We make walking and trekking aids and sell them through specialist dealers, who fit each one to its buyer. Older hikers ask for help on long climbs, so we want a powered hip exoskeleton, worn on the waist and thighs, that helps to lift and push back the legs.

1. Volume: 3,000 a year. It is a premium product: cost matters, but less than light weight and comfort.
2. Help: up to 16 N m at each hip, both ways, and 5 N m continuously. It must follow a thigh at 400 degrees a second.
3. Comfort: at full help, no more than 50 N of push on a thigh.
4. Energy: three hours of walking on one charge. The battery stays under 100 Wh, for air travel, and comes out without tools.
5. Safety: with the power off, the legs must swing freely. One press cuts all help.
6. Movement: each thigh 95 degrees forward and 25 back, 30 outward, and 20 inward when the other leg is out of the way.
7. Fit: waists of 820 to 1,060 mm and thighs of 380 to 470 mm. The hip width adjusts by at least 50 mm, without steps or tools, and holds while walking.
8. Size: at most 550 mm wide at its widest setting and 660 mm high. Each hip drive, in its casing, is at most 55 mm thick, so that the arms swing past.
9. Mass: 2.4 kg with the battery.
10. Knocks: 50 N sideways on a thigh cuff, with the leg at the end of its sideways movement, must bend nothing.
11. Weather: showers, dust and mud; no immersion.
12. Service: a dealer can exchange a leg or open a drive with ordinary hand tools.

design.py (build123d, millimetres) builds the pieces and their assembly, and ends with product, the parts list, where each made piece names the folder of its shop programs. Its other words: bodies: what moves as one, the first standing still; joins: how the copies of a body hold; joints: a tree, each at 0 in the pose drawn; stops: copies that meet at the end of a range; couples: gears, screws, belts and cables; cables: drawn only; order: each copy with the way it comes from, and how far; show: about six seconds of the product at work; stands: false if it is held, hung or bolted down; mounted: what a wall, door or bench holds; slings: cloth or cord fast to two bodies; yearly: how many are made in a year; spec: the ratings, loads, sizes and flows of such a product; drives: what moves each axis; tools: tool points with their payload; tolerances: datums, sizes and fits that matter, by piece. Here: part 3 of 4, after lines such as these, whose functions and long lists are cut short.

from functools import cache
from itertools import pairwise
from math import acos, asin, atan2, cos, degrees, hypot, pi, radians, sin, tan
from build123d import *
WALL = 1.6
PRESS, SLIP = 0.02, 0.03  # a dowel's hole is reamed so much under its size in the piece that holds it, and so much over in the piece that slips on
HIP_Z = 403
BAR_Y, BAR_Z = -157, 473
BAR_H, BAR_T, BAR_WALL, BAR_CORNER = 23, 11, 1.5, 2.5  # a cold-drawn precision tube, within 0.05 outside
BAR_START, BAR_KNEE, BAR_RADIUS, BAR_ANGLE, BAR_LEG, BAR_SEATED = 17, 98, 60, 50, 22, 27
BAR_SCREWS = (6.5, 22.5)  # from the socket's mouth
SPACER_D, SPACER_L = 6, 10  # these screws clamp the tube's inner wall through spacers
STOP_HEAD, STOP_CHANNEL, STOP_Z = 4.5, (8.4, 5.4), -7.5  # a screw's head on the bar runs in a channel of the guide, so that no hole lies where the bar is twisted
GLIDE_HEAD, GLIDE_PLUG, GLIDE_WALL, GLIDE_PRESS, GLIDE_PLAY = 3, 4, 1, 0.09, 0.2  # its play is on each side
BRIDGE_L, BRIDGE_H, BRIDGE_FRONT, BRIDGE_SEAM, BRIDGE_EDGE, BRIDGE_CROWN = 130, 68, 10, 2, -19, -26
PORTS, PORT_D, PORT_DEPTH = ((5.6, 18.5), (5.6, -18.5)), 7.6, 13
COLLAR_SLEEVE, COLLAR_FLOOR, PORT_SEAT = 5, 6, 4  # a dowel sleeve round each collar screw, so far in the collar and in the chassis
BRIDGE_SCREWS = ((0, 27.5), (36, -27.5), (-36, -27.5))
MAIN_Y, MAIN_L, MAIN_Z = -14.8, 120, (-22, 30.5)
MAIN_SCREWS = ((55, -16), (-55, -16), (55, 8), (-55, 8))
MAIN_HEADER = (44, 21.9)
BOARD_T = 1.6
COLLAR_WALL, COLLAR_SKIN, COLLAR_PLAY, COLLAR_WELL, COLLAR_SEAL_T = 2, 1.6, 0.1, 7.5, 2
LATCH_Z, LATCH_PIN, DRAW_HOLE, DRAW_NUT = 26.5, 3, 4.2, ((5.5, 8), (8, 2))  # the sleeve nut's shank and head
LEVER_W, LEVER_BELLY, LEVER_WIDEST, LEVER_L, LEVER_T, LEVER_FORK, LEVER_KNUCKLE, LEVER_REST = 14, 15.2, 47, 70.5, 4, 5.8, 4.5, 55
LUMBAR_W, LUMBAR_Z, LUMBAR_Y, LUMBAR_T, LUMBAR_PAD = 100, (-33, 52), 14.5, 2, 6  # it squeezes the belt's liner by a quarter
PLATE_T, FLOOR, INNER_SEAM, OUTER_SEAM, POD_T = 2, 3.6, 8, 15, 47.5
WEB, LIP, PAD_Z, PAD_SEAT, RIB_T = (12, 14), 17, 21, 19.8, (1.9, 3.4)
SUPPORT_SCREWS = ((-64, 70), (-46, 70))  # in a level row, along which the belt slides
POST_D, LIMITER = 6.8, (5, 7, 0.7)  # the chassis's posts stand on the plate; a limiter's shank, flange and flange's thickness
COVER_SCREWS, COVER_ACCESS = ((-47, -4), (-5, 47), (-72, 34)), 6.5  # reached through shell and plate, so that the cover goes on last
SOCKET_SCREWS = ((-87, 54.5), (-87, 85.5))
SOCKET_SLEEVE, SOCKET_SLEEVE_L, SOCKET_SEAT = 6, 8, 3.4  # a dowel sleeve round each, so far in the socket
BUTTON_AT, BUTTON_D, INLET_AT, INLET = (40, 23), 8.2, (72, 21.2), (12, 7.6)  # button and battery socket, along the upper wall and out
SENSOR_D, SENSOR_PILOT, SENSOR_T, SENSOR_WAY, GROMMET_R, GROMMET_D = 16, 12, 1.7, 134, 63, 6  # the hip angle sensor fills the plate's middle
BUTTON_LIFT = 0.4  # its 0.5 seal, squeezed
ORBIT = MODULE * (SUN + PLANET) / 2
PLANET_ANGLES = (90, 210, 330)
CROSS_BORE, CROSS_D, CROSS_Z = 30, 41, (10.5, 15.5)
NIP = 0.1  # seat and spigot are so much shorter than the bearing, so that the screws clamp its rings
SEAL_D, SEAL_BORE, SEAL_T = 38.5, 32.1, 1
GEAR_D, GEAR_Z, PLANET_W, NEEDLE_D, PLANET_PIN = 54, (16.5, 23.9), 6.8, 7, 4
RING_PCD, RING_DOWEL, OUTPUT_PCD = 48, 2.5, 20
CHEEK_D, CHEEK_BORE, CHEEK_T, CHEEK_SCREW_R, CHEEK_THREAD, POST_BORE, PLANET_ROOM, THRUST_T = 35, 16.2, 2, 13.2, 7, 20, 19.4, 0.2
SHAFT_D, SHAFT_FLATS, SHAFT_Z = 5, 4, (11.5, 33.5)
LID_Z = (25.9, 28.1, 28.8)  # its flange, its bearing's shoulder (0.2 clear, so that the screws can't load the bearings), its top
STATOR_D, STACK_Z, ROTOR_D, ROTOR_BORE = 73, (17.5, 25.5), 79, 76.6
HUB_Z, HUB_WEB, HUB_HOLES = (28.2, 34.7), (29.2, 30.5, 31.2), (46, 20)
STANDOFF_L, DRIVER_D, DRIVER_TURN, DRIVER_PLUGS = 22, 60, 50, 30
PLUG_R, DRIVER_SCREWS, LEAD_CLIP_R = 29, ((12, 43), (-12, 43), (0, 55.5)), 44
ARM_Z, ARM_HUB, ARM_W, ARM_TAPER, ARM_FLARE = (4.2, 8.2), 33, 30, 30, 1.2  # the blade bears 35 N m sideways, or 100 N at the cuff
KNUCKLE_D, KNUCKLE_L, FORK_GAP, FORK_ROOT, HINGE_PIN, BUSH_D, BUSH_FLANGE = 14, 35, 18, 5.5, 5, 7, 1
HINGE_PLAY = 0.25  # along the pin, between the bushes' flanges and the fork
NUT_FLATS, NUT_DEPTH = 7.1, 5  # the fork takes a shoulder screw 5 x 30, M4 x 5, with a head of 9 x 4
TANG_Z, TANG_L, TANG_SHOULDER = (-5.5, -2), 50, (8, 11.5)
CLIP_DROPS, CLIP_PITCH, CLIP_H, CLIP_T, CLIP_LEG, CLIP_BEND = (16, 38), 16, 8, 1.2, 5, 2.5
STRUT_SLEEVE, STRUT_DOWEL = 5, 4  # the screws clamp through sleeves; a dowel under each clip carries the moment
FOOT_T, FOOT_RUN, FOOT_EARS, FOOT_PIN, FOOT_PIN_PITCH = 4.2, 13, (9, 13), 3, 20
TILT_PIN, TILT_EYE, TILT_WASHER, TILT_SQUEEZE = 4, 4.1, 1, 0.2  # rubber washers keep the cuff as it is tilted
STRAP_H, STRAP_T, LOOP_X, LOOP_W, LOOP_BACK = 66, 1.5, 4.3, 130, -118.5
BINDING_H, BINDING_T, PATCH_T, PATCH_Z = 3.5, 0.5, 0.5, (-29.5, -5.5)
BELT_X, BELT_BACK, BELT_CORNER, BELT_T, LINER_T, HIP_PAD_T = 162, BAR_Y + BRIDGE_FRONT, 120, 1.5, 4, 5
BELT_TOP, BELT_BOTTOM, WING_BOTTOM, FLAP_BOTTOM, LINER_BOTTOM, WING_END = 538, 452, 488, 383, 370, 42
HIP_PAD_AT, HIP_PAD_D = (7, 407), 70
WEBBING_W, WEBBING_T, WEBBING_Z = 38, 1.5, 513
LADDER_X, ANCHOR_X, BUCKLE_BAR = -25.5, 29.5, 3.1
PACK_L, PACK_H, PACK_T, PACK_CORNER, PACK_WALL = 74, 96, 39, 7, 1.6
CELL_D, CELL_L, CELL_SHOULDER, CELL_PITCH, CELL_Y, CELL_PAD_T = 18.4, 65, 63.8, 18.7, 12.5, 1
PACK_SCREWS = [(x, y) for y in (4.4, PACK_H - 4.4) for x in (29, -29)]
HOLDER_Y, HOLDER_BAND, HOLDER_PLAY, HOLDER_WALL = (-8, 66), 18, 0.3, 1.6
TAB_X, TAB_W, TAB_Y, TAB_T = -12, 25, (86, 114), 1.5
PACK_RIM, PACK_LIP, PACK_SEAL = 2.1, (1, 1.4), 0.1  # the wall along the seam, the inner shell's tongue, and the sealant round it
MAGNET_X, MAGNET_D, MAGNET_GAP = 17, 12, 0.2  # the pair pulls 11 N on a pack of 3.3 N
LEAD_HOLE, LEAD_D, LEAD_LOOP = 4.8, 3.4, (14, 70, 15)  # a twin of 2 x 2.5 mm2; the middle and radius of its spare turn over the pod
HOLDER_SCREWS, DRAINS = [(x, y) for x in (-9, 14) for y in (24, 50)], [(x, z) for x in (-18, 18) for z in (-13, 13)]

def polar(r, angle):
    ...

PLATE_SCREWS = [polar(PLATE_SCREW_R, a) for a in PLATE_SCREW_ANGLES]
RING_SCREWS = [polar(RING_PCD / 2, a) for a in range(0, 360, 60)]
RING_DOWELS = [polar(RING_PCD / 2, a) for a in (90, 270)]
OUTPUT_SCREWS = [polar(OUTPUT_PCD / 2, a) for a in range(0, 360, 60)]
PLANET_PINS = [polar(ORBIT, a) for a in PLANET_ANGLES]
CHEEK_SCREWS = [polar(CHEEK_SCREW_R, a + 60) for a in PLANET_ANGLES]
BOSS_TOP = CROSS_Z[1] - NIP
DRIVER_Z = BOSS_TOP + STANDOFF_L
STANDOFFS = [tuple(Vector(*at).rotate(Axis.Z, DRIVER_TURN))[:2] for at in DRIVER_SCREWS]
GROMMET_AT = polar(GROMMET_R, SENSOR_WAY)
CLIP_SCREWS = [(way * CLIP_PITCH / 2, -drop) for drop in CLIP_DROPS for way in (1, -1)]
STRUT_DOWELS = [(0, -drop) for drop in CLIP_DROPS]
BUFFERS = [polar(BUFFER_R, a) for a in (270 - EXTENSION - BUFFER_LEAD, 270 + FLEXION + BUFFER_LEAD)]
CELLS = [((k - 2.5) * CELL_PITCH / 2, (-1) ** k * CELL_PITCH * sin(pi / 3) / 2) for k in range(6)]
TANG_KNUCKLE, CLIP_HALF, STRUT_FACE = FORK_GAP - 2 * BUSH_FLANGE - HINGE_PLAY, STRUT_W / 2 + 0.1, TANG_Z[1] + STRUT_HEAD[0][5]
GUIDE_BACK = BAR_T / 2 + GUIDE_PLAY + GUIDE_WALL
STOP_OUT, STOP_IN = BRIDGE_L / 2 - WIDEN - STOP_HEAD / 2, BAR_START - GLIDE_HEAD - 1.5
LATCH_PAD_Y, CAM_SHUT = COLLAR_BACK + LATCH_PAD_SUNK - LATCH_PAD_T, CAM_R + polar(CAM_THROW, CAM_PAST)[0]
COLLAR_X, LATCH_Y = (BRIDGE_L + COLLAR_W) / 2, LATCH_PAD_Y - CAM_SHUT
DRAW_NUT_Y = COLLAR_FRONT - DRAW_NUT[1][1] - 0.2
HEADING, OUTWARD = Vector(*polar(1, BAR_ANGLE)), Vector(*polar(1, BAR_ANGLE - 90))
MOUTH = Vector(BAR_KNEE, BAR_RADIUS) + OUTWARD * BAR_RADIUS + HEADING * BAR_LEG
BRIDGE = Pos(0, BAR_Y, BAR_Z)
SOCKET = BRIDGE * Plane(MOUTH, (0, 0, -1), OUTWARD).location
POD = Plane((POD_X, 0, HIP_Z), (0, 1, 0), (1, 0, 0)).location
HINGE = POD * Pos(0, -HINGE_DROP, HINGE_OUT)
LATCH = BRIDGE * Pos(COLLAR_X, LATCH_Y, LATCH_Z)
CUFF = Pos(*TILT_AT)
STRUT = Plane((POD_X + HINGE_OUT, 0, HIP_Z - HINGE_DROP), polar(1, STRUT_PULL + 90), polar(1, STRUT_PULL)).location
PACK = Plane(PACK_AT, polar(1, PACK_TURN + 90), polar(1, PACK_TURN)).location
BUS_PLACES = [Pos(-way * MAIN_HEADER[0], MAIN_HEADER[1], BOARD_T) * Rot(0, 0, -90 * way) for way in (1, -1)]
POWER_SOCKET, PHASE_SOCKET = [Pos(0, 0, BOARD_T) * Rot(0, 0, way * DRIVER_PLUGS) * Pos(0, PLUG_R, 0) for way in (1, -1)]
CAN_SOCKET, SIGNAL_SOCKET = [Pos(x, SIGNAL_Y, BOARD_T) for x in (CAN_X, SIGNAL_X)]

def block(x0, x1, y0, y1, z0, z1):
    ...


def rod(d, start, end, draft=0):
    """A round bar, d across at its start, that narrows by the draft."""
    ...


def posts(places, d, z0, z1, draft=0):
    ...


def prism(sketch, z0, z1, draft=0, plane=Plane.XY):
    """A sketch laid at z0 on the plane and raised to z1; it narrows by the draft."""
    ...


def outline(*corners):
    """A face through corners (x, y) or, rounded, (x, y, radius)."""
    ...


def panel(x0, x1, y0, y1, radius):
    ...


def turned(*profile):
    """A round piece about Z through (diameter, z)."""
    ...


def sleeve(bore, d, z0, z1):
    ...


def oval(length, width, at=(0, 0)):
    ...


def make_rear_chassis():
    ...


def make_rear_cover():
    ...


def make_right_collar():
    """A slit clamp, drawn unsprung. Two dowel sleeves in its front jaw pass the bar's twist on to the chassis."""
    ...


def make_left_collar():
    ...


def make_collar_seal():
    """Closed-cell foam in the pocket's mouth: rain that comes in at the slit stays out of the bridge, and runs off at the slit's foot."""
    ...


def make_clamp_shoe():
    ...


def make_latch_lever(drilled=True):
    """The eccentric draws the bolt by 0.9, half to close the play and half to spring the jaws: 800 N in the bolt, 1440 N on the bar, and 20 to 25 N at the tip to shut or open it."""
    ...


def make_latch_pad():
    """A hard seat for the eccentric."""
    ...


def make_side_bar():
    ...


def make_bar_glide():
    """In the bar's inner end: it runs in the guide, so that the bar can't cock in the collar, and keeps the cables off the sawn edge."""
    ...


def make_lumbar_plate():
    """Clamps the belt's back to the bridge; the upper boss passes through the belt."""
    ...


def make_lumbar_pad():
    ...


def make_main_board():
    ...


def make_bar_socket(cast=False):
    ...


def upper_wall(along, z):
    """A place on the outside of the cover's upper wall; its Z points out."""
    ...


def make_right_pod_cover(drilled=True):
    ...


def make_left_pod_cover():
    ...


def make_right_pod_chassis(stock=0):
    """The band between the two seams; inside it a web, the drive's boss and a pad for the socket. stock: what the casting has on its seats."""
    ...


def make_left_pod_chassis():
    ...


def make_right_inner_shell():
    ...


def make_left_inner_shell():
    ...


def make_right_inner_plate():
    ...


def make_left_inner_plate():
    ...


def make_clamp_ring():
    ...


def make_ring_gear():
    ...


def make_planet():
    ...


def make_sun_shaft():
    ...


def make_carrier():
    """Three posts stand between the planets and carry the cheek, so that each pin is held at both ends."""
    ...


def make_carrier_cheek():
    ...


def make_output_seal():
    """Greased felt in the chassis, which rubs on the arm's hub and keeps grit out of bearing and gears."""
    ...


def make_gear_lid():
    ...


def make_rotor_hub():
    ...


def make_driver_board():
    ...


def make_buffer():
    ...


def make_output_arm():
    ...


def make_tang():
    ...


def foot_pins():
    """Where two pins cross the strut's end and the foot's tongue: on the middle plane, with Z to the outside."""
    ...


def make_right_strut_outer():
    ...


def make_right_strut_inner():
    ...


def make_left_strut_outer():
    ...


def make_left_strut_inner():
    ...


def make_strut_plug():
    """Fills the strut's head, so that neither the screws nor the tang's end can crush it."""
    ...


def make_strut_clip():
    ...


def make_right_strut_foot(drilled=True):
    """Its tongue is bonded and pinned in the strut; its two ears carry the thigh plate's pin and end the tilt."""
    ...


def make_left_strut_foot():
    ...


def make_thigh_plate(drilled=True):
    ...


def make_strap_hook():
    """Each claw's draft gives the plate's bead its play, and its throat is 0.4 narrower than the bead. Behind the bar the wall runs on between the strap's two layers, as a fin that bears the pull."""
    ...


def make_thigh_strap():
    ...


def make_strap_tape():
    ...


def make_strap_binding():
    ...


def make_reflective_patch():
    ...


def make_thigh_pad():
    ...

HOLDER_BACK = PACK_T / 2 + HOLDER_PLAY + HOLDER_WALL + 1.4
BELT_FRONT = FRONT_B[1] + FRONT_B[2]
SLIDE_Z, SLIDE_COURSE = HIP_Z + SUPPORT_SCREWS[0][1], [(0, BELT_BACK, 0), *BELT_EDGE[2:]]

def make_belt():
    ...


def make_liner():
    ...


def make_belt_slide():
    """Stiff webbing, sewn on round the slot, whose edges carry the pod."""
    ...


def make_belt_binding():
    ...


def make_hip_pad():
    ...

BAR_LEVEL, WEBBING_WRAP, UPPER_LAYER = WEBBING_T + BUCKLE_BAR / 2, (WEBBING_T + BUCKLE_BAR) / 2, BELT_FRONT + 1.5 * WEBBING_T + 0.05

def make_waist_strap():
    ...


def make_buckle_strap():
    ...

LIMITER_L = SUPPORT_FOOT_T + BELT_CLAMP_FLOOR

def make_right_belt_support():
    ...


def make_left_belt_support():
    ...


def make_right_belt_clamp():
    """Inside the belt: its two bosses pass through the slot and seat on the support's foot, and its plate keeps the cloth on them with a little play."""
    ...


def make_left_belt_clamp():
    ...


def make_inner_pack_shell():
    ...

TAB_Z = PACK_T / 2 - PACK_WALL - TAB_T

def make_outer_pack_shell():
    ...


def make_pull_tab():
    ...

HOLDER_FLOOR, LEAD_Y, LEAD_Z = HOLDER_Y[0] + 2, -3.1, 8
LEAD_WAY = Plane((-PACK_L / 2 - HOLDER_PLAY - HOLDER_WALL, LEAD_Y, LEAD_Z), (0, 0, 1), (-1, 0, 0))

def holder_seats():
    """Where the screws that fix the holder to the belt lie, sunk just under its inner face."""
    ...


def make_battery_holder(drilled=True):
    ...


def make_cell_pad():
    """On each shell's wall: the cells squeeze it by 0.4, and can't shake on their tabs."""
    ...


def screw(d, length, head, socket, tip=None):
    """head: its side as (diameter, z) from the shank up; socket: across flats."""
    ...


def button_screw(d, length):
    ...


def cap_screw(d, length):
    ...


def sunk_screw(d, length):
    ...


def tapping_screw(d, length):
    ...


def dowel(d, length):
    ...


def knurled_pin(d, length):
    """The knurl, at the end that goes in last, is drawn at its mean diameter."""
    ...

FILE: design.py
def make_nut():
    with BuildPart() as part:
        with BuildSketch():
            RegularPolygon(3.5, 6, major_radius=False)
            Circle(2, mode=Mode.SUBTRACT)
        extrude(amount=3.2)
        add(turned((0, 0), (7, 0), (8.2, 0.45), (8.2, 2.75), (7, 3.2), (0, 3.2)), mode=Mode.INTERSECT)
    return part.part


def make_draw_bolt():
    with BuildPart() as part:
        add([rod(8, (-2.5, 0, 0), (2.5, 0, 0)), rod(4, (0, 2, 0), (0, 30, 0))])
        add(rod(LATCH_PIN + 0.05, (-3, 0, 0), (3, 0, 0)), mode=Mode.SUBTRACT)
    return part.part


def make_draw_nut():
    (d, length), (head, high) = DRAW_NUT
    with BuildPart() as part:
        add(turned((4, -length), (d, -length), (d, 0), (head, 0), (head, high), (0, high), (0, -0.8), (4, -0.8)))
        with BuildSketch(Plane.XY.offset(high)):
            RegularPolygon(1.5, 6, major_radius=False)
        extrude(amount=-high, mode=Mode.SUBTRACT)
    return part.part


def make_limiter():
    d, flange, thick = LIMITER
    return turned((3.2, -LIMITER_L), (d, -LIMITER_L), (d, 0), (flange, 0), (flange, thick), (3.2, thick))


HINGE_SHANK = KNUCKLE_L - NUT_DEPTH


def make_hinge_pin():
    pin = HINGE_PIN - 0.03
    return screw(4, KNUCKLE_L, ((4, -HINGE_SHANK), (pin - 0.4, -HINGE_SHANK), (pin, 0.3 - HINGE_SHANK), (pin, 0), (9, 0), (9, 3.6), (8.2, 4)), 2.5)

def make_hinge_bush():
    bore, d = HINGE_PIN + 0.01, BUSH_D + PRESS  # as pressed in: it runs on the pin with 0.04 of play
    return turned((bore, 0), (10, 0), (10, BUSH_FLANGE), (d, BUSH_FLANGE), (d, 5.7), (d - 0.6, 6), (bore, 6))


def dowel_sleeve(bore, d, length):
    return turned((bore, 0), (d - 0.5, 0), (d, 0.4), (d, length - 0.4), (d - 0.5, length), (bore, length))


def make_standoff():
    with BuildPart() as part:
        with BuildSketch():
            RegularPolygon(2.75, 6, major_radius=False)
        extrude(amount=STANDOFF_L)
        add(rod(3, (0, 0, 0), (0, 0, -6)))
        add(rod(3, (0, 0, STANDOFF_L), (0, 0, STANDOFF_L - 7)), mode=Mode.SUBTRACT)
    return part.part


def make_hip_sensor():
    return turned((0, 0), (SENSOR_PILOT - 0.6, 0), (SENSOR_PILOT, 0.3), (SENSOR_PILOT, PLATE_T), (SENSOR_D, PLATE_T), (SENSOR_D, PLATE_T + SENSOR_T), (0, PLATE_T + SENSOR_T))


def make_lead_clip():
    return block(-2.5, 2.5, -4, 4, 0, 2.6) - block(-3, 3, -2.4, 2.4, 0.05, 1.65)


def make_holder_nut():
    return turned((3, -1.5), (11, -1.5), (11, 0), (4.6, 0), (4.6, 1), (3, 1))


def make_stator():
    (z0, z1), tip = STACK_Z, STATOR_D / 2
    with BuildPart() as part:
        add([sleeve(GEAR_D + 0.04, 59, z0, z1)])
        with PolarLocations(0, 36):
            add(block(29, tip - 0.05, -1.3, 1.3, z0, z1))
            add(block(29.8, tip - 1, -2.3, 2.3, z0 - 1.8, z1 + 1.8))
    return part.part


def make_rotor():
    with BuildPart() as part:
        add(sleeve(ROTOR_BORE, ROTOR_D, STACK_Z[0], HUB_WEB[1]))
        with PolarLocations(0, 42):
            add(block(STATOR_D / 2 + 0.4, ROTOR_BORE / 2 + 0.2, -2.3, 2.3, *STACK_Z))
    return part.part


def plug_nose(width, height):
    """What goes into a socket; a missing corner keys it."""
    return block(0.9 - width / 2, width / 2 - 0.9, -min(5, height), 0, 0.8, height - 0.8) - block(-width, 1.7 - width / 2, -9, 1, 0, height / 2)


def header(width, height, length):
    """A right-angle socket on a board's face, its mouth at the origin and toward +Y."""
    with BuildPart() as part:
        add(block(-width / 2, width / 2, -length, 0, 0, height))
        add(plug_nose(width, height), mode=Mode.SUBTRACT)
    return part.part


def plug(width, height, length):
    with BuildPart() as part:
        add(block(0.4 - width / 2, width / 2 - 0.4, 0, length, 0.1, height))
        add(plug_nose(width, height))
    return part.part


BUS_PLUG, POWER_PLUG, PHASE_PLUG, CAN_PLUG, SIGNAL_PLUG = (18.6, 7.4, 9), (10.2, 5.2, 9), (11.6, 5.2, 9), (6, 2.9, 4), (5, 2.9, 4)  # only the first has a latch


def make_button():
    with BuildPart() as part:
        add(turned((0, -9), (4, -9), (4, -11), (7, -11), (7, -7), (8, -7), (8, 0), (10.5, 0), (10.5, 0.6), (9, 1.4), (6.4, 1.4), (6.4, 1), (5.8, 1), (5.8, 1.6), (0, 1.8)))
    return part.part


def make_button_plug():
    return turned((0, -14), (6, -14), (6, -11), (4, -11), (4, -9), (0, -9))


def make_battery_socket():
    half_w, half_h = INLET[0] / 2, INLET[1] / 2
    with BuildPart() as part:
        add(block(-half_w, half_w, -half_h, half_h, -11, 4))
        add([block(-half_w - 1.8, half_w + 1.8, -half_h, half_h, z, z + 1) for z in (0, -WALL - 1)])
        add(prism(outline((half_w, 2.6), (half_w + 0.8, 2.6), (half_w, 4)), -2, 2, plane=Plane.XZ))  # the latch's barb
        add(Pos(0, half_h, 4) * Rot(90, 0, 0) * plug_nose(*INLET), mode=Mode.SUBTRACT)
    return part.part


def make_battery_plug():
    x = INLET[0] / 2
    latch = outline((x + 0.1, 1.3), (x + 1.9, 1.3), (x + 1.9, 12), (x + 0.9, 12), (x + 0.9, 8), (x - 1, 8), (x - 1, 6.8), (x + 0.9, 6.8), (x + 0.9, 2.5), (x + 0.1, 2.5))
    with BuildPart() as part:
        add(Pos(0, INLET[1] / 2, 4) * Rot(90, 0, 0) * plug(*INLET, 8))
        add(prism(latch, -2, 2, plane=Plane.XZ))
    return part.part


def make_button_nut():
    with BuildPart() as part:
        with BuildSketch(Plane.XY.offset(-WALL)):
            RegularPolygon(5, 6, major_radius=False)
            Circle(4, mode=Mode.SUBTRACT)
        extrude(amount=-2)
    return part.part


def make_grommet():
    low, high = WEB
    return turned((1.2, low - 1), (8, low - 1), (8, low), (GROMMET_D, low), (GROMMET_D, high), (8, high), (8, high + 1), (1.2, high + 1)) - block(-0.05, 0.05, 0, 5, 0, 20)


def make_lead_bush():
    with BuildPart() as part:
        for grow, z0, z1 in ((0.8, -HOLDER_WALL - 1, -HOLDER_WALL), (0, -HOLDER_WALL, 0), (0.8, 0, 4)):
            add(prism(oval(LEAD_HOLE + LEAD_D + grow, LEAD_HOLE + grow), z0, z1))
        add(prism(oval(2 * LEAD_D, LEAD_D), -HOLDER_WALL - 1, 4), mode=Mode.SUBTRACT)
    return part.part


def buckle_part(x0, x1, window, bar):
    """A half of the buckle, with a window for the webbing and a bar across it."""
    half = WEBBING_W / 2 + 0.5
    with BuildPart() as part:
        add(prism(panel(x0, x1, -23, 23, 4), 2, -8.5, plane=Plane.XZ))
        add(block(*window, -3, 9, -half, half), mode=Mode.SUBTRACT)
        add(posts([(bar, BAR_LEVEL)], BUCKLE_BAR, -half, half))
    return part.part


def buckle_prongs():
    return [prism(outline((-19, way * 10), (18, way * 14), (18, way * 18), (6, way * 21.5), (6, way * 17.5), (-19, way * 15)), -3.2, -7, plane=Plane.XZ) for way in (1, -1)]


def make_buckle_tongue():
    with BuildPart() as part:
        add(buckle_part(-40, -18, (-41, LADDER_X + 4), LADDER_X))
        add(block(-40, LADDER_X - 8.5, 2 * WEBBING_T - 0.2, 8.5, -20, 20))  # the ladder's locking edge, on the tail
        add(buckle_prongs())
    return part.part


def make_buckle_socket():
    with BuildPart() as part:
        add(buckle_part(-18, 36, (ANCHOR_X - 4.5, 37), ANCHOR_X))
        add([block(-18, 22, 3.2, 7, -17.5, 17.5), block(6, 19, 2.5, 9, 13, 24), block(6, 19, 2.5, 9, -24, -13)], mode=Mode.SUBTRACT)
    return part.part


def make_cell():
    return turned((0, 0), (17.6, 0), (CELL_D, 0.5), (CELL_D, CELL_SHOULDER - 0.5), (17.6, CELL_SHOULDER), (6.6, CELL_SHOULDER), (6.6, CELL_L), (0, CELL_L))


BMS_Y, BMS_L, NICKEL, STRIP_W = CELL_Y + CELL_L + 1.35, 54, 0.3, 8


def make_protection_board():
    with BuildPart() as part:
        add(block(-BMS_L / 2, BMS_L / 2, 0, 1.2, -14, 14))
        add([block(x - 3, x + 3, 1.2, 3.2, z - 3, z + 3) for x in (-16, -6, 14) for z in (-6, 6)])
    return part.part


def make_end_tab():
    end = BMS_L / 2
    with BuildPart() as part:
        add([block(CELLS[5][0] - 3, end + NICKEL, 0, NICKEL, CELLS[5][1] - STRIP_W / 2, CELLS[5][1] + STRIP_W / 2), block(end, end + NICKEL, 0, 2.6, CELLS[5][1] - STRIP_W / 2, CELLS[5][1] + STRIP_W / 2)])
    return part.part


def blades():
    return [block(x - 0.4, x + 0.4, -1.5, 6.5, -2.5, 2.5) for x in (-4.5, 3.5)]


def make_holder_contacts():
    with BuildPart() as part:
        add([block(-8, 8, HOLDER_FLOOR, -1.2, -4.5, 4.5), *blades()])
    return part.part


def make_pack_contacts():
    with BuildPart() as part:
        add([block(-8, 8, 0, 8.5, -4, 4), block(-9.5, 9.5, -0.8, 0, -5, 5), block(-9.5, 9.5, PACK_RIM + 0.1, 3.4, -5, 5)])
        add(blades(), mode=Mode.SUBTRACT)
    return part.part


# ---------------------------------------------------------------- places

def opposite(place):
    """The mirror image of a place, for a mirrored piece or one that is symmetric about its own YZ plane."""
    plane = Plane(place)
    o, x, z = plane.origin, plane.x_dir, plane.z_dir
    return Plane((-o.X, o.Y, o.Z), (x.X, -x.Y, -x.Z), (-z.X, z.Y, z.Z)).location


def pair(piece, *places):
    """Copies on the right, then their mirror images on the left."""
    return [place * piece for place in places] + [opposite(place) * piece for place in places]


def pods(piece, *places):
    """The same copies in the right pod and then in the left one."""
    return [pod * place * piece for pod in (POD, opposite(POD)) for place in places or [Pos()]]


def at(places, z, down=False):
    return [Pos(x, y, z) * Rot(180 * down, 0, 0) for x, y in places]


def facing(point, way):
    return Plane(origin=point, z_dir=way).location


MAIN_BOARD = BRIDGE * Plane((0, MAIN_Y - BOARD_T, 0), (-1, 0, 0), (0, 1, 0)).location
BUS_SOCKETS = [MAIN_BOARD * place for place in BUS_PLACES]
DRIVERS = [pod * Pos(0, 0, DRIVER_Z + BOARD_T) * Rot(0, 0, way * DRIVER_TURN) * Rot(0, 180, 0) for pod, way in ((POD, 1), (opposite(POD), -1))]
WAIST = Pos(0, BELT_FRONT, WEBBING_Z)
UP_PACK = Rot(-90, 0, 0)
CELL_PLACES = [PACK * Pos(x, CELL_Y + CELL_L * (1 - k % 2), z) * Rot(90 * (-1) ** k, 0, 0) for k, (x, z) in enumerate(CELLS)]
PHASE_ANGLES = {way: 90 + DRIVER_TURN + way * DRIVER_PLUGS for way in (1, -1)}  # where each motor's lead leaves
LEAD_CLIPS = [POD * Rot(0, 0, angle) * Pos(LEAD_CLIP_R, 0, WEB[1]) for angle in PHASE_ANGLES.values()]
BUTTON, INLET_PLACE, CUFFS = POD * upper_wall(*BUTTON_AT), POD * upper_wall(*INLET_AT), (CUFF, opposite(CUFF) * Rot(0, 180, 0))
STRIPS = [PACK * Pos((a[0] + b[0]) / 2, CELL_Y + (CELL_L if k % 2 else -NICKEL), 0) * Rot(0, 60 * (-1) ** k, 0) for k, (a, b) in enumerate(pairwise(CELLS))]

if __name__ == "__main__":
    nut, magnet = make_nut(), rod(6, (0, 0, 0), (0, 0, 2))
    port = lambda x: [BRIDGE * facing((BRIDGE_L / 2 + x, y, z), (1, 0, 0)) for y, z in PORTS]
    assembly = Compound(children=[
        BRIDGE * make_rear_chassis(),  # Rear chassis-1
        BRIDGE * make_rear_cover(),  # Rear cover-1
        MAIN_BOARD * make_main_board(),  # Main board-1
        *[place * header(*BUS_PLUG) for place in BUS_SOCKETS],  # Bus socket
        *[place * plug(*BUS_PLUG) for place in BUS_SOCKETS],  # Bus plug
        *[MAIN_BOARD * place * tapping_screw(2.2, 6.5) for place in at(MAIN_SCREWS, BOARD_T)],  # Main board screw
        BRIDGE * make_lumbar_plate(),  # Lumbar plate-1
        BRIDGE * Plane((0, LUMBAR_Y + LUMBAR_T, 0), (-1, 0, 0), (0, 1, 0)).location * make_lumbar_pad(),  # Lumbar pad-1
        *[BRIDGE * facing((x, BRIDGE_FRONT + 1.5, z), (0, 1, 0)) * tapping_screw(2.9, 13) for x, z in BRIDGE_SCREWS],  # Bridge screw
        BRIDGE * Pos(COLLAR_X, 0, 0) * make_right_collar(),  # Right collar-1
        BRIDGE * Pos(-COLLAR_X, 0, 0) * make_left_collar(),  # Left collar-1
        *pair(dowel_sleeve(3.2, COLLAR_SLEEVE, PORT_SEAT + COLLAR_FLOOR), *port(-PORT_SEAT)),  # Collar sleeve
        *pair(sleeve(3.2, 7, 0, 0.5), *port(COLLAR_FLOOR)),  # Collar washer
        *pair(button_screw(3, 16), *port(COLLAR_FLOOR + 0.5)),  # Collar screw
        *pair(make_latch_lever(), LATCH),  # Latch lever
        *pair(make_clamp_shoe(), BRIDGE * Pos(COLLAR_X + (COLLAR_SEAL_T - COLLAR_SKIN) / 2, 0, 0)),  # Clamp shoe
        *[BRIDGE * Plane.YZ.offset(x).location * make_collar_seal() for x in (BRIDGE_L / 2, -BRIDGE_L / 2 - COLLAR_SEAL_T)],  # Collar seal
        *pair(make_latch_pad(), BRIDGE * Plane((COLLAR_X, LATCH_PAD_Y, LATCH_Z), (1, 0, 0), (0, 1, 0)).location),  # Latch pad
        *pair(make_draw_bolt(), LATCH),  # Draw bolt
        *pair(make_draw_nut(), BRIDGE * Plane((COLLAR_X, DRAW_NUT_Y, LATCH_Z), (1, 0, 0), (0, 1, 0)).location),  # Draw nut
        *pair(knurled_pin(LATCH_PIN, LEVER_W), LATCH * facing((LEVER_W / 2, 0, 0), (-1, 0, 0))),  # Latch pin
        *pair(button_screw(3, 4), BRIDGE * facing((STOP_IN, GUIDE_BACK, STOP_Z), (0, 1, 0))),  # Stop screw
        *pair(cap_screw(2.5, 4), BRIDGE * facing((STOP_OUT, BAR_T / 2, 0), (0, 1, 0))),  # Bar stop
        *[BRIDGE * Rot(0, turn, 0) * make_side_bar() for turn in (0, 180)],  # Side bar
        *[BRIDGE * Rot(0, turn, 0) * Plane.YZ.offset(BAR_START).location * make_bar_glide() for turn in (0, 180)],  # Bar glide
        *pair(make_bar_socket(), SOCKET),  # Bar socket
        *pair(sleeve(4.2, SPACER_D, 0, SPACER_L), *[SOCKET * Pos(0, y, BAR_WALL - BAR_T / 2) for y in BAR_SCREWS]),  # Bar spacer
        *pair(button_screw(4, 16), *[SOCKET * Pos(0, y, BAR_WALL - BAR_T / 2 + SPACER_L) for y in BAR_SCREWS]),  # Bar screw
        *pair(dowel_sleeve(4.2, SOCKET_SLEEVE, SOCKET_SLEEVE_L), *[POD * place for place in at(SOCKET_SCREWS, OUTER_SEAM - SOCKET_SEAT)]),  # Socket sleeve
        *pair(button_screw(4, 16), *[POD * place for place in at(SOCKET_SCREWS, PAD_SEAT)]),  # Socket screw
        POD * make_right_pod_chassis(),  # Right pod chassis-1
        opposite(POD) * make_left_pod_chassis(),  # Left pod chassis-1
        POD * make_right_pod_cover(),  # Right pod cover-1
        opposite(POD) * make_left_pod_cover(),  # Left pod cover-1
        POD * make_right_inner_shell(),  # Right inner shell-1
        opposite(POD) * make_left_inner_shell(),  # Left inner shell-1
        POD * make_right_inner_plate(),  # Right inner plate-1
        opposite(POD) * make_left_inner_plate(),  # Left inner plate-1
        *pair(tapping_screw(2.9, 9.5), *[POD * place for place in at(COVER_SCREWS, WEB[0], True)]),  # Cover screw
        *pair(sunk_screw(3, 12), *[POD * place for place in at(PLATE_SCREWS, 0, True)]),  # Plate screw
        *pair(make_buffer(), *[POD * place for place in at(BUFFERS, WEB[0] - 6.5)]),  # Buffer
        BUTTON * Pos(0, 0, BUTTON_LIFT) * make_button(),  # Power button-1
        BUTTON * Pos(0, 0, BUTTON_LIFT) * make_button_plug(),  # Button plug-1
        BUTTON * sleeve(8, 10.5, 0, 0.5),  # Button seal-1
        BUTTON * make_button_nut(),  # Button nut-1
        INLET_PLACE * make_battery_socket(),  # Battery socket-1
        INLET_PLACE * make_battery_plug(),  # Battery plug-1
        *pair(make_grommet(), POD * Pos(*GROMMET_AT)),  # Grommet
        *pods(make_hip_sensor()),  # Hip sensor
        *pods(magnet, Pos(0, 0, ARM_Z[0])),  # Hip magnet
        *pods(make_output_seal(), Pos(0, 0, CROSS_Z[0] - NIP - SEAL_T)),  # Output seal
        *pods(sleeve(35.7, CROSS_D, *CROSS_Z)),  # Output bearing outer
        *pods(sleeve(CROSS_BORE, 35.3, *CROSS_Z)),  # Output bearing inner
        *pods(make_clamp_ring(), Pos(0, 0, CROSS_Z[1])),  # Clamp ring
        *pods(make_ring_gear()),  # Ring gear
        *pods(dowel(RING_DOWEL, 14), *at(RING_DOWELS, LID_Z[0] - 14.4)),  # Ring dowel
        *pods(make_gear_lid()),  # Gear lid
        *pods(cap_screw(2.5, 16), *at(RING_SCREWS, LID_Z[0])),  # Ring screw
        *pods(make_carrier()),  # Carrier
        *pods(dowel(PLANET_PIN, 18), *at(PLANET_PINS, GEAR_Z[1] + CHEEK_T - 18.1)),  # Planet pin
        *pods(sleeve(PLANET_PIN + 0.1, 9, 0, THRUST_T), *at(PLANET_PINS, GEAR_Z[0]), *at(PLANET_PINS, GEAR_Z[1] - THRUST_T)),  # Thrust washer
        *pods(make_carrier_cheek(), Pos(0, 0, GEAR_Z[1])),  # Carrier cheek
        *pods(sunk_screw(3, 6), *at(CHEEK_SCREWS, GEAR_Z[1] + CHEEK_T)),  # Cheek screw
        *pods(make_planet(), *[Rot(0, 0, a) * Pos(ORBIT, 0, GEAR_Z[0] + 0.3) for a in PLANET_ANGLES]),  # Planet
        *pods(sleeve(PLANET_PIN + 0.03, NEEDLE_D, 0, PLANET_W), *at(PLANET_PINS, GEAR_Z[0] + 0.3)),  # Needle bearing
        *pods(make_sun_shaft(), Rot(0, 0, 90)),  # Sun shaft
        *pods(sleeve(7.3, 11, 0, 5), Pos(0, 0, SHAFT_Z[0])),  # Carrier bearing outer
        *pods(sleeve(SHAFT_D, 6.9, 0, 5), Pos(0, 0, SHAFT_Z[0])),  # Carrier bearing inner
        *pods(sleeve(8.1, 13, 0, 4), Pos(0, 0, GEAR_Z[1])),  # Lid bearing outer
        *pods(sleeve(SHAFT_D, 7.6, 0, 4), Pos(0, 0, GEAR_Z[1])),  # Lid bearing inner
        *pods(make_stator()),  # Stator
        *pods(make_rotor()),  # Rotor
        *pods(make_rotor_hub(), Rot(0, 0, 90)),  # Rotor hub
        *pods(magnet, Pos(0, 0, SHAFT_Z[1])),  # Encoder magnet
        *[place * make_lead_clip() for place in (LEAD_CLIPS[0], opposite(LEAD_CLIPS[1]))],  # Lead clip
        *pair(make_standoff(), *[POD * place for place in at(STANDOFFS, BOSS_TOP)]),  # Standoff
        *[place * make_driver_board() for place in DRIVERS],  # Driver board
        *[place * POWER_SOCKET * header(*POWER_PLUG[:2], 13) for place in DRIVERS],  # Power socket
        *[place * POWER_SOCKET * plug(*POWER_PLUG) for place in DRIVERS],  # Power plug
        *[place * PHASE_SOCKET * header(*PHASE_PLUG[:2], 13) for place in DRIVERS],  # Phase socket
        *[place * PHASE_SOCKET * plug(*PHASE_PLUG) for place in DRIVERS],  # Phase plug
        *[place * CAN_SOCKET * header(*CAN_PLUG) for place in DRIVERS],  # CAN socket
        *[place * CAN_SOCKET * plug(*CAN_PLUG) for place in DRIVERS],  # CAN plug
        *[place * SIGNAL_SOCKET * header(*SIGNAL_PLUG) for place in DRIVERS],  # Signal socket
        *[place * SIGNAL_SOCKET * plug(*SIGNAL_PLUG) for place in DRIVERS],  # Signal plug
        *[place * hole * button_screw(3, 6) for place in DRIVERS for hole in at(DRIVER_SCREWS, 0, True)],  # Driver screw
        *pods(make_output_arm()),  # Output arm
        *pods(sunk_screw(3, 12), *at(OUTPUT_SCREWS, ARM_Z[0], True)),  # Arm screw
        *pair(make_hinge_pin(), HINGE * facing((KNUCKLE_L / 2, 0, 0), (1, 0, 0))),  # Hinge pin
        *pair(nut, HINGE * Plane((KNUCKLE_L / 2 - HINGE_SHANK, 0, 0), (0, 0, 1), (-1, 0, 0)).location),  # Hinge nut
        *pair(make_hinge_bush(), *[HINGE * facing((way * (FORK_GAP - HINGE_PLAY) / 2, 0, 0), (-way, 0, 0)) for way in (1, -1)]),  # Hinge bush
        *pair(make_tang(), HINGE),  # Tang
        STRUT * make_right_strut_outer(),  # Right strut outer-1
        STRUT * make_right_strut_inner(),  # Right strut inner-1
        opposite(STRUT) * make_left_strut_outer(),  # Left strut outer-1
        opposite(STRUT) * make_left_strut_inner(),  # Left strut inner-1
        *pair(make_strut_plug(), HINGE * Pos(0, 0, (TANG_Z[1] + STRUT_FACE) / 2)),  # Strut plug
        *pair(dowel(STRUT_DOWEL, 12), *[HINGE * place for place in at(STRUT_DOWELS, TANG_Z[0] + 0.3)]),  # Strut dowel
        *pair(dowel_sleeve(3.2, STRUT_SLEEVE, STRUT_FACE - TANG_Z[1]), *[HINGE * place for place in at(CLIP_SCREWS, TANG_Z[1])]),  # Strut sleeve
        *pair(make_strut_clip(), *[HINGE * Pos(0, -drop, STRUT_FACE) for drop in CLIP_DROPS]),  # Strut clip
        *pair(button_screw(3, 14), *[HINGE * place for place in at(CLIP_SCREWS, STRUT_FACE + CLIP_T)]),  # Strut screw
        CUFF * make_right_strut_foot(),  # Right strut foot-1
        opposite(CUFF) * make_left_strut_foot(),  # Left strut foot-1
        *pair(knurled_pin(FOOT_PIN, 8), *[place * facing((0, 0, 4), (0, 0, -1)) for place in foot_pins()]),  # Foot pin
        *pair(knurled_pin(TILT_PIN, 2 * FOOT_EARS[1]), CUFF * facing((-FOOT_EARS[1], 0, 0), (1, 0, 0))),  # Tilt pin
        *pair(sleeve(TILT_PIN, 2 * TILT_PIN, 0, TILT_WASHER), *[CUFF * facing((way * FOOT_EARS[0], 0, 0), (-way, 0, 0)) for way in (1, -1)]),  # Friction washer
        *pair(make_thigh_plate(), CUFF),  # Thigh plate
        *pair(make_thigh_pad(), CUFF),  # Thigh pad
        *[place * make_thigh_strap() for place in CUFFS],  # Thigh strap
        *[place * make_strap_tape() for place in CUFFS],  # Strap tape
        *[place * make_strap_hook() for place in CUFFS],  # Strap hook
        *[place * Pos(0, 0, way * (STRAP_H - BINDING_H) / 2) * make_strap_binding() for place in CUFFS for way in (1, -1)],  # Strap binding
        *[place * make_reflective_patch() for place in (CUFF, opposite(CUFF) * Pos(-2 * LOOP_X, 0, 0))],  # Reflective patch
        make_belt(),  # Belt-1
        make_liner(),  # Liner-1
        Pos(0, 0, BELT_TOP - BINDING_H / 2) * make_belt_binding(),  # Belt binding-1
        *[Pos(0, 0, SLIDE_Z) * Rot(0, turn, 0) * make_belt_slide() for turn in (0, 180)],  # Belt slide
        *pair(make_hip_pad(), Plane((BELT_X - BELT_T - LINER_T, *HIP_PAD_AT), (0, 1, 0), (-1, 0, 0)).location),  # Hip pad
        make_right_belt_support(),  # Right belt support-1
        make_left_belt_support(),  # Left belt support-1
        make_right_belt_clamp(),  # Right belt clamp-1
        make_left_belt_clamp(),  # Left belt clamp-1
        *pair(make_limiter(), *[POD * place for place in at(SUPPORT_SCREWS, -LIMITER_L, True)]),  # Support limiter
        *pair(button_screw(3, 16), *[POD * place for place in at(SUPPORT_SCREWS, -LIMITER_L - LIMITER[2], True)]),  # Support screw
        Pos(0, 0, WEBBING_Z) * make_buckle_strap(),  # Buckle strap-1
        Pos(0, 0, WEBBING_Z) * make_waist_strap(),  # Waist strap-1
        WAIST * make_buckle_socket(),  # Buckle socket-1
        WAIST * make_buckle_tongue(),  # Buckle tongue-1
        PACK * make_battery_holder(),  # Battery holder-1
        *[PACK * Pos(*seat) * sunk_screw(3, 6) for seat in holder_seats()],  # Holder screw
        *[PACK * place * make_holder_nut() for place in at(HOLDER_SCREWS, -HOLDER_BACK - BELT_T)],  # Holder nut
        PACK * make_holder_contacts(),  # Holder contacts-1
        PACK * LEAD_WAY.location * make_lead_bush(),  # Lead bush-1
        PACK * Pos(MAGNET_X, -MAGNET_GAP - 5, 0) * UP_PACK * rod(MAGNET_D, (0, 0, 0), (0, 0, 5)),  # Holder magnet-1
        PACK * make_inner_pack_shell(),  # Inner pack shell-1
        PACK * make_outer_pack_shell(),  # Outer pack shell-1
        *[PACK * place * tapping_screw(2.2, 9.5) for place in at(PACK_SCREWS, 2)],  # Pack screw
        PACK * make_pack_contacts(),  # Pack contacts-1
        PACK * Pos(MAGNET_X, PACK_RIM + 0.05, 0) * UP_PACK * rod(MAGNET_D, (0, 0, 0), (0, 0, 3)),  # Pack magnet-1
        PACK * Pos(TAB_X, TAB_Y[0], TAB_Z) * Rot(0, 0, 90) * make_pull_tab(),  # Pull tab-1
        *[place * make_cell() for place in CELL_PLACES],  # Cell
        *[place * Pos(0, 0, CELL_SHOULDER) * sleeve(8.5, 17.6, 0, 0.25) for place in CELL_PLACES],  # Cell ring

        *[PACK * Pos(0, CELL_Y + CELL_L / 2, 0) * Rot(0, turn, 0) * Pos(-4, 0, PACK_T / 2 - PACK_WALL - CELL_PAD_T) * make_cell_pad() for turn in (180, 0)],  # Cell pad
        *[place * block(-11.5, 11.5, 0, NICKEL, -STRIP_W / 2, STRIP_W / 2) for place in STRIPS],  # Cell strip
        *[PACK * Pos(0, CELL_Y + CELL_L, 0) * Rot(0, turn, 0) * make_end_tab() for turn in (180, 0)],  # End tab
        PACK * Pos(0, BMS_Y, 0) * make_protection_board(),  # Protection board-1
    ])


# ---------------------------------------------------------------- product

SIDES = (("right", 1), ("left", -1))
HANDED = ("collar", "pod chassis", "pod cover", "inner shell", "inner plate", "strut outer", "strut inner", "strut foot", "belt support", "belt clamp")
PER_SIDE = {"Collar sleeve": 2, "Collar washer": 2, "Collar screw": 2, "Bar spacer": 2, "Bar screw": 2, "Socket sleeve": 2, "Socket screw": 2, "Cover screw": 3, "Plate screw": 4, "Buffer": 2,
            "Ring dowel": 2, "Ring screw": 6, "Planet pin": 3, "Planet": 3, "Needle bearing": 3, "Thrust washer": 6, "Cheek screw": 3, "Standoff": 3, "Driver screw": 3,
            "Arm screw": 6, "Hinge bush": 2, "Strut dowel": 2, "Strut sleeve": 4, "Strut clip": 2, "Strut screw": 4, "Foot pin": 2, "Friction washer": 2, "Strap binding": 2,
            "Support limiter": 2, "Support screw": 2}
SLATE, GRAPHITE, CARBON, CLOTH = "#62667a paint", "#3c3e4a paint", "#17171c paint", "#35363e fabric"


def copies(way, *pieces):
    """The names of these pieces' copies on one side."""
    names = []
    for piece in pieces:
        count = PER_SIDE.get(piece, 1)
        names += [f"{'Right' if way > 0 else 'Left'} {piece}-1"] if piece in HANDED else [f"{piece}-{k + 1 + count * (way < 0)}" for k in range(count)]
    return names


def numbered(piece, count):
    return [f"{piece}-{k + 1}" for k in range(count)]


def xyz(vector, way=1):
    x, y, z = vector.position if isinstance(vector, Location) else vector
    return [round(way * x, 4), round(y, 4), round(z, 4)]


def made(name, material, finish, **more):
    names = [f"{side.title()} {name}" for side, _ in SIDES] if name in HANDED else [name]
    return {each: {"folder": each.lower().replace(" ", "_"), "material": material, "finish": finish, **more} for each in names}


def unit(bought, material, finish, **grams):
    return {name.replace("_", " "): {"bought": bought, "material": material, "finish": finish, "grams": mass} for name, mass in grams.items()}


def thread(male, d, pitch, start, end):
    return {"threads": [{"male": male, "d": d, "pitch": pitch, "from": start, "to": end}]}


# Machine screws and nuts go in with medium threadlocker; it cracks PC-ABS, so the holder's screws and the button's nut have a dry nylon patch instead.
# The bar's stop is only sheared, and gets 0.25 N m (500 N) in its 1.5 wall
STANDARD = {"Main board screw": "TAPPING 2.2x6.5", "Pack screw": "TAPPING 2.2x9.5", "Cover screw": "TAPPING 2.9x9.5", "Bridge screw": "TAPPING 2.9x13",
            "Stop screw": "ISO7380 M3x4", "Bar stop": "ISO4762 M2.5x4", "Driver screw": "ISO7380 M3x6", "Arm screw": "ISO10642 M3x12",
            "Strut screw": "ISO7380 M3x14", "Collar screw": "ISO7380 M3x16", "Support screw": "ISO7380 M3x16",
            "Socket screw": "ISO7380 M4x16", "Bar screw": "ISO7380 M4x16", "Cheek screw": "ISO10642 M3x6", "Holder screw": "ISO10642 M3x6", "Plate screw": "ISO10642 M3x12", "Ring screw": "ISO4762 M2.5x16",
            "Hinge nut": "ISO4032 M4", "Collar washer": "ISO7089 M3", "Ring dowel": "ISO2338 2.5x14", "Strut dowel": "ISO2338 4x12",
            "Carrier bearing outer": "BEARING 685", "Carrier bearing inner": "BEARING 685", "Lid bearing outer": "BEARING 695", "Lid bearing inner": "BEARING 695",
            "Encoder magnet": "MAGNET 6x2", "Hip magnet": "MAGNET 6x2", "Holder magnet": "MAGNET 12x5", "Pack magnet": "MAGNET 12x3"}  # the two 6 x 2 are magnetised across

BUTTON_NAME = "latching push button switch M8 with plug-in lead, IP65, 30 V 1 A"

PIECES = {
    **made("Rear chassis", "aluminium 6063-T6", "#8a8ca0 anodised aluminium"), **made("Rear cover", "PC-ABS", SLATE), **made("Main board", "FR4", "green plastic"),
    **made("Lumbar plate", "PC-ABS", "black plastic"), **made("Lumbar pad", "foam", CLOTH), **made("collar", "aluminium 6061-T6", "#555869 anodised aluminium"), **made("Latch lever", "aluminium A380", "#4a4d5c paint"),
    **made("Latch pad", "phenolic laminate", "black plastic"), **made("Side bar", "aluminium 6063-T6", "#474956 anodised aluminium"), **made("Bar glide", "acetal (POM)", "black plastic"), **made("Bar socket", "aluminium A380", GRAPHITE),
    **made("pod chassis", "aluminium A380", SLATE), **made("pod cover", "PC-ABS", SLATE), **made("inner shell", "PC-ABS", SLATE), **made("inner plate", "aluminium 5052-H32", "aluminium"),
    **made("Clamp ring", "aluminium 7075-T6", "aluminium"), **made("Ring gear", "alloy steel 42CrMo4", "steel"), **made("Planet", "bearing steel 100Cr6", "steel"),
    **made("Sun shaft", "case-hardening steel 16MnCr5", "steel"), **made("Carrier", "aluminium 7075-T6", "aluminium"), **made("Gear lid", "aluminium 6061-T6", "aluminium"),
    **made("Carrier cheek", "aluminium 7075-T6", "aluminium"), **made("Output seal", "felt", "grey fabric"),
    **made("Rotor hub", "aluminium 7075-T6", "aluminium"), **made("Driver board", "FR4", "green plastic"), **made("Buffer", "TPU", "black rubber"),
    **made("Output arm", "aluminium 7075-T6", "#6a6c7a anodised aluminium"), **made("Tang", "aluminium 7075-T6", "aluminium"),
    **made("strut outer", "PPS-GF40", CARBON), **made("strut inner", "PPS-GF40", CARBON), **made("strut foot", "PA6-GF30", "black plastic"),
    **made("Strut plug", "aluminium 6063-T6", "aluminium"), **made("Strut clip", "stainless steel 304", "stainless steel"),
    **made("Thigh plate", "PA6-GF30", "#1c1c21 plastic"), **made("Thigh pad", "foam", CLOTH), **made("Thigh strap", "fabric", CLOTH), **made("Strap binding", "fabric", "black fabric"),
    **made("Strap tape", "fabric", "black fabric"), **made("Reflective patch", "fabric", "#e6e6ec fabric"), **made("Belt", "fabric", CLOTH), **made("Liner", "foam", CLOTH), **made("Belt binding", "fabric", "black fabric"),
    **made("Hip pad", "foam", CLOTH), **made("belt support", "PA6-GF30", "#4a4d5c plastic"), **made("belt clamp", "PA6-GF30", "black plastic"),
    **made("Cell pad", "foam", "black rubber"), **made("Buckle strap", "fabric", "black fabric"), **made("Waist strap", "fabric", "black fabric"),
    **made("Battery holder", "PC-ABS", "#555869 plastic"), **made("Inner pack shell", "PC-ABS V0", "#62667a plastic"), **made("Outer pack shell", "PC-ABS V0", "#62667a plastic"), **made("Pull tab", "fabric", CLOTH),
    **made("Clamp shoe", "aluminium 6061-T6", "aluminium"), **made("Belt slide", "fabric", "black fabric"), **made("Collar seal", "foam", "black rubber"), **made("Strap hook", "acetal (POM)", "#c8cad2 plastic"),
    **{name: {"bought": size} for name, size in STANDARD.items()},
    **unit("frameless brushless outer-rotor motor 73 x 8, 36 slots 42 poles, 24 V 60 W, 0.8 N m rated, 2.1 N m peak", "steel", "copper", Stator=98, Rotor=48),
    **unit("slim crossed roller bearing 30 x 41 x 5, greased", "steel", "steel", Output_bearing_outer=10, Output_bearing_inner=8),
    **unit("needle roller and cage K 4 x 7 x 7", "steel", "steel", Needle_bearing=0.7),  # it rolls on the pin and in the planet's ground bore
    **unit("dowel pin ISO 8734 4 x 18, hardened and ground", "bearing steel 100Cr6", "steel", Planet_pin=1.8),
    **unit("hardened thrust washer 4 x 9 x 0.2", "spring steel", "steel", Thrust_washer=0.08),
    **unit("hinge pin 3 x 14, hardened stainless, knurled at one end", "stainless steel 420", "stainless steel", Latch_pin=0.8),
    **unit("hinge pin 4 x 26, hardened stainless, knurled at one end", "stainless steel 420", "stainless steel", Tilt_pin=2.5),
    **unit("knurled pin 3 x 8, blackened stainless", "stainless steel 420", "blackened steel", Foot_pin=0.45),
    **unit("round spacer 4.2 x 6 x 10", "aluminium", "aluminium", Bar_spacer=0.4),
    **unit("dowel sleeve 3.2 x 5 x 10, ground", "stainless steel 420", "stainless steel", Collar_sleeve=0.9),
    **unit("dowel sleeve 4.2 x 6 x 8, ground", "stainless steel 420", "stainless steel", Socket_sleeve=0.9),
    **unit("compression limiter 3.2 x 5 x 9.5", "aluminium", "aluminium", Strut_sleeve=0.3),
    **unit("flanged compression limiter 3.2 x 5 x 5, flange 7", "brass", "brass", Support_limiter=0.6),
    **unit("flanged plain bush 5 x 7 x 6, PTFE on sintered bronze on stainless steel, 140 MPa swinging", "stainless steel 304", "stainless steel", Hinge_bush=1.1),
    **unit("Micro-Fit+ connector, 10-way, 13 A a pin", "PA6", "black plastic", Bus_socket=2, Bus_plug=1.7),
    **unit("XT30 connector, 2-way, 15 A, 30 A peak", "PA6", "yellow plastic", Power_socket=1.1, Power_plug=1),
    **unit("latching panel connector with right-angle plug, 2-way, 25 A, for 2.5 mm2", "PA6", "black plastic", Battery_socket=2, Battery_plug=2),
    **unit("MR30 connector, 3-way, 15 A", "PA6", "yellow plastic", Phase_socket=1.3, Phase_plug=1.2),
    **unit("JST SH connector, 4-way, 1 A", "PA6", "white plastic", CAN_socket=0.1, CAN_plug=0.06),
    **unit("JST SH connector, 3-way, 1 A", "PA6", "white plastic", Signal_socket=0.08, Signal_plug=0.05),
    **unit("blade battery connector, 2-way, 30 A", "PA6", "black plastic", Holder_contacts=2, Pack_contacts=2.5),
    **unit("potted magnetic angle sensor 16 x 3.7, absolute over a turn, 12 bits, 3.3 V 10 mA, with its lead", "PA6", "#b9bcc6 plastic", Hip_sensor=1),
    **unit("self-adhesive clip for a flat lead 4.6 x 1.5", "PA6", "black plastic", Lead_clip=0.1),
    **unit("side-release buckle with ladder lock, for 38 mm webbing", "acetal (POM)", "black plastic", Buckle_socket=12, Buckle_tongue=8),
    **unit("rubber washer 4 x 8 x 1, NBR 70 Shore A", "rubber", "black rubber", Friction_washer=0.05),
    **unit("silicone sealing washer 8 x 10.5 x 0.5", "silicone", "black rubber", Button_seal=0.02),
    **unit("strain relief bush, moulded on a flat twin cable 3.4 x 6.8", "rubber", "black rubber", Lead_bush=0.2),
    **unit("split rubber grommet for a 6 hole in a 2 wall", "rubber", "black rubber", Grommet=0.2),
    **unit("6S lithium-ion protection board, 25 A, with balancer, fuse and thermistor", "FR4", "green plastic", Protection_board=8),
    **unit("self-adhesive fish-paper ring for an 18650 cell's plus end", "card", "green plastic", Cell_ring=0.05),
    "Cell": {"bought": "lithium-ion cell 18650, 3.6 V 2.8 Ah 25 A, in its steel can", "material": "steel DC01", "finish": "#3a7f5a plastic", "grams": 45},
    "Cell strip": {"bought": "pure nickel strip 8 x 0.3, 22 A", "material": "nickel", "finish": "nickel", "grams": 0.5},
    "End tab": {"bought": "pure nickel end tab 8 x 0.3, 22 A", "material": "nickel", "finish": "nickel", "grams": 0.2},
    "Power button": {"bought": BUTTON_NAME, "material": "aluminium", "finish": "black plastic", "grams": 2, **thread(True, 8, 0.75, [0, 0, 0], [0, 0, -7])},
    **unit(BUTTON_NAME, "PA6", "black plastic", Button_plug=0.2),
    "Standoff": {"bought": "hex standoff M3 x 22, male and female", "material": "aluminium", "finish": "aluminium", "grams": 1.6,
                 "threads": thread(True, 3, 0.5, [0, 0, 0], [0, 0, -6])["threads"] + thread(False, 3, 0.5, [0, 0, STANDOFF_L], [0, 0, STANDOFF_L - 7])["threads"]},
    "Holder nut": {"bought": "slotted T-nut M3, flange 11, stainless", "material": "stainless steel 304", "finish": "stainless steel", "grams": 1.1, **thread(False, 3, 0.5, [0, 0, 1], [0, 0, -1.5])},
    "Button nut": {"bought": "panel nut M8 x 0.75", "material": "brass", "finish": "nickel", **thread(False, 8, 0.75, [0, 0, -WALL], [0, 0, -WALL - 2])},
    "Draw bolt": {"bought": "eye bolt M4 x 30, stainless", "material": "stainless steel 304", "finish": "#555869 paint", "grams": 4, **thread(True, 4, 0.7, [0, 16, 0], [0, 30, 0])},
    "Draw nut": {"bought": "sleeve nut M4 x 10 with hexagon socket and locking patch, stainless", "material": "stainless steel 304", "finish": "stainless steel", "grams": 1.4,
                 **thread(False, 4, 0.7, [0, 0, -DRAW_NUT[0][1]], [0, 0, -0.8])},
    "Hinge pin": {"bought": "shoulder screw 5 x 30, M4 x 5, head 9 x 4, hardened and ground stainless", "material": "stainless steel 420", "finish": "stainless steel", "grams": 6.9,
                  **thread(True, 4, 0.7, [0, 0, -HINGE_SHANK], [0, 0, -KNUCKLE_L])},
}

bodies, joins, joints, stops, couples, drives, cables, order = {"bridge": []}, [], [], [], [], [], [], []


def put(names, way=None, travel=30, together=True):
    """Steps of the order: copies that come from one way, at once or one after another."""
    way = {"from": xyz(way), "travel": travel} if way is not None else {}
    return [{"put": group, **way} for group in ([names] if together else [[name] for name in names])]


def aside(name, steps, way, travel):
    """A group that is built aside and then put on."""
    return [{"group": name, "steps": steps}, *put([f"@{name}"], way, travel)]


def lead(body, frame, way, *points):
    """Points of a cable as (place, heading) in a frame of the right side."""
    return [[body, xyz(frame * Pos(*point), way), xyz((Location((0, 0, 0), frame.orientation) * Pos(Vector(*heading).normalized())), way)] for point, heading in points]


def through_bar(side, way, across, high, out):
    """From the pod's neck through socket and bar, and round a rolling loop to the bus plug; out: how high it ends."""
    bend, radius, knee = Vector(BAR_KNEE, BAR_RADIUS, high), BAR_RADIUS - across, (out - high) / 2
    inside = [(MOUTH + HEADING * along - OUTWARD * across + (0, 0, high), -HEADING) for along in (BAR_SEATED, BAR_SEATED / 2, 0)]
    inside += [(bend + Vector(*polar(radius, a - 90)), polar(-1, a)) for a in (BAR_ANGLE, BAR_ANGLE / 2, 0)]
    end = BAR_START - GLIDE_HEAD
    inside += [((x, across, high), (-1, 0, 0)) for x in (BRIDGE_L / 2, end)]
    loop = [((end - knee, across, high + knee), (0, 0, 1)), ((end, across, out), (1, 0, 0)), ((MAIN_HEADER[0] - BUS_PLUG[2], MAIN_Y + BUS_PLUG[1] / 2, out), (1, 0, 0))]
    neck = lead(f"{side} side", POD, way, ((-73, BAR_Z - HIP_Z + high, LIP + 3.5 - across), (-1, 0, 0)))
    return neck + lead(f"{side} side", BRIDGE, way, *inside) + lead("bridge", BRIDGE, way, *loop)


order += put(["Rear chassis-1"])
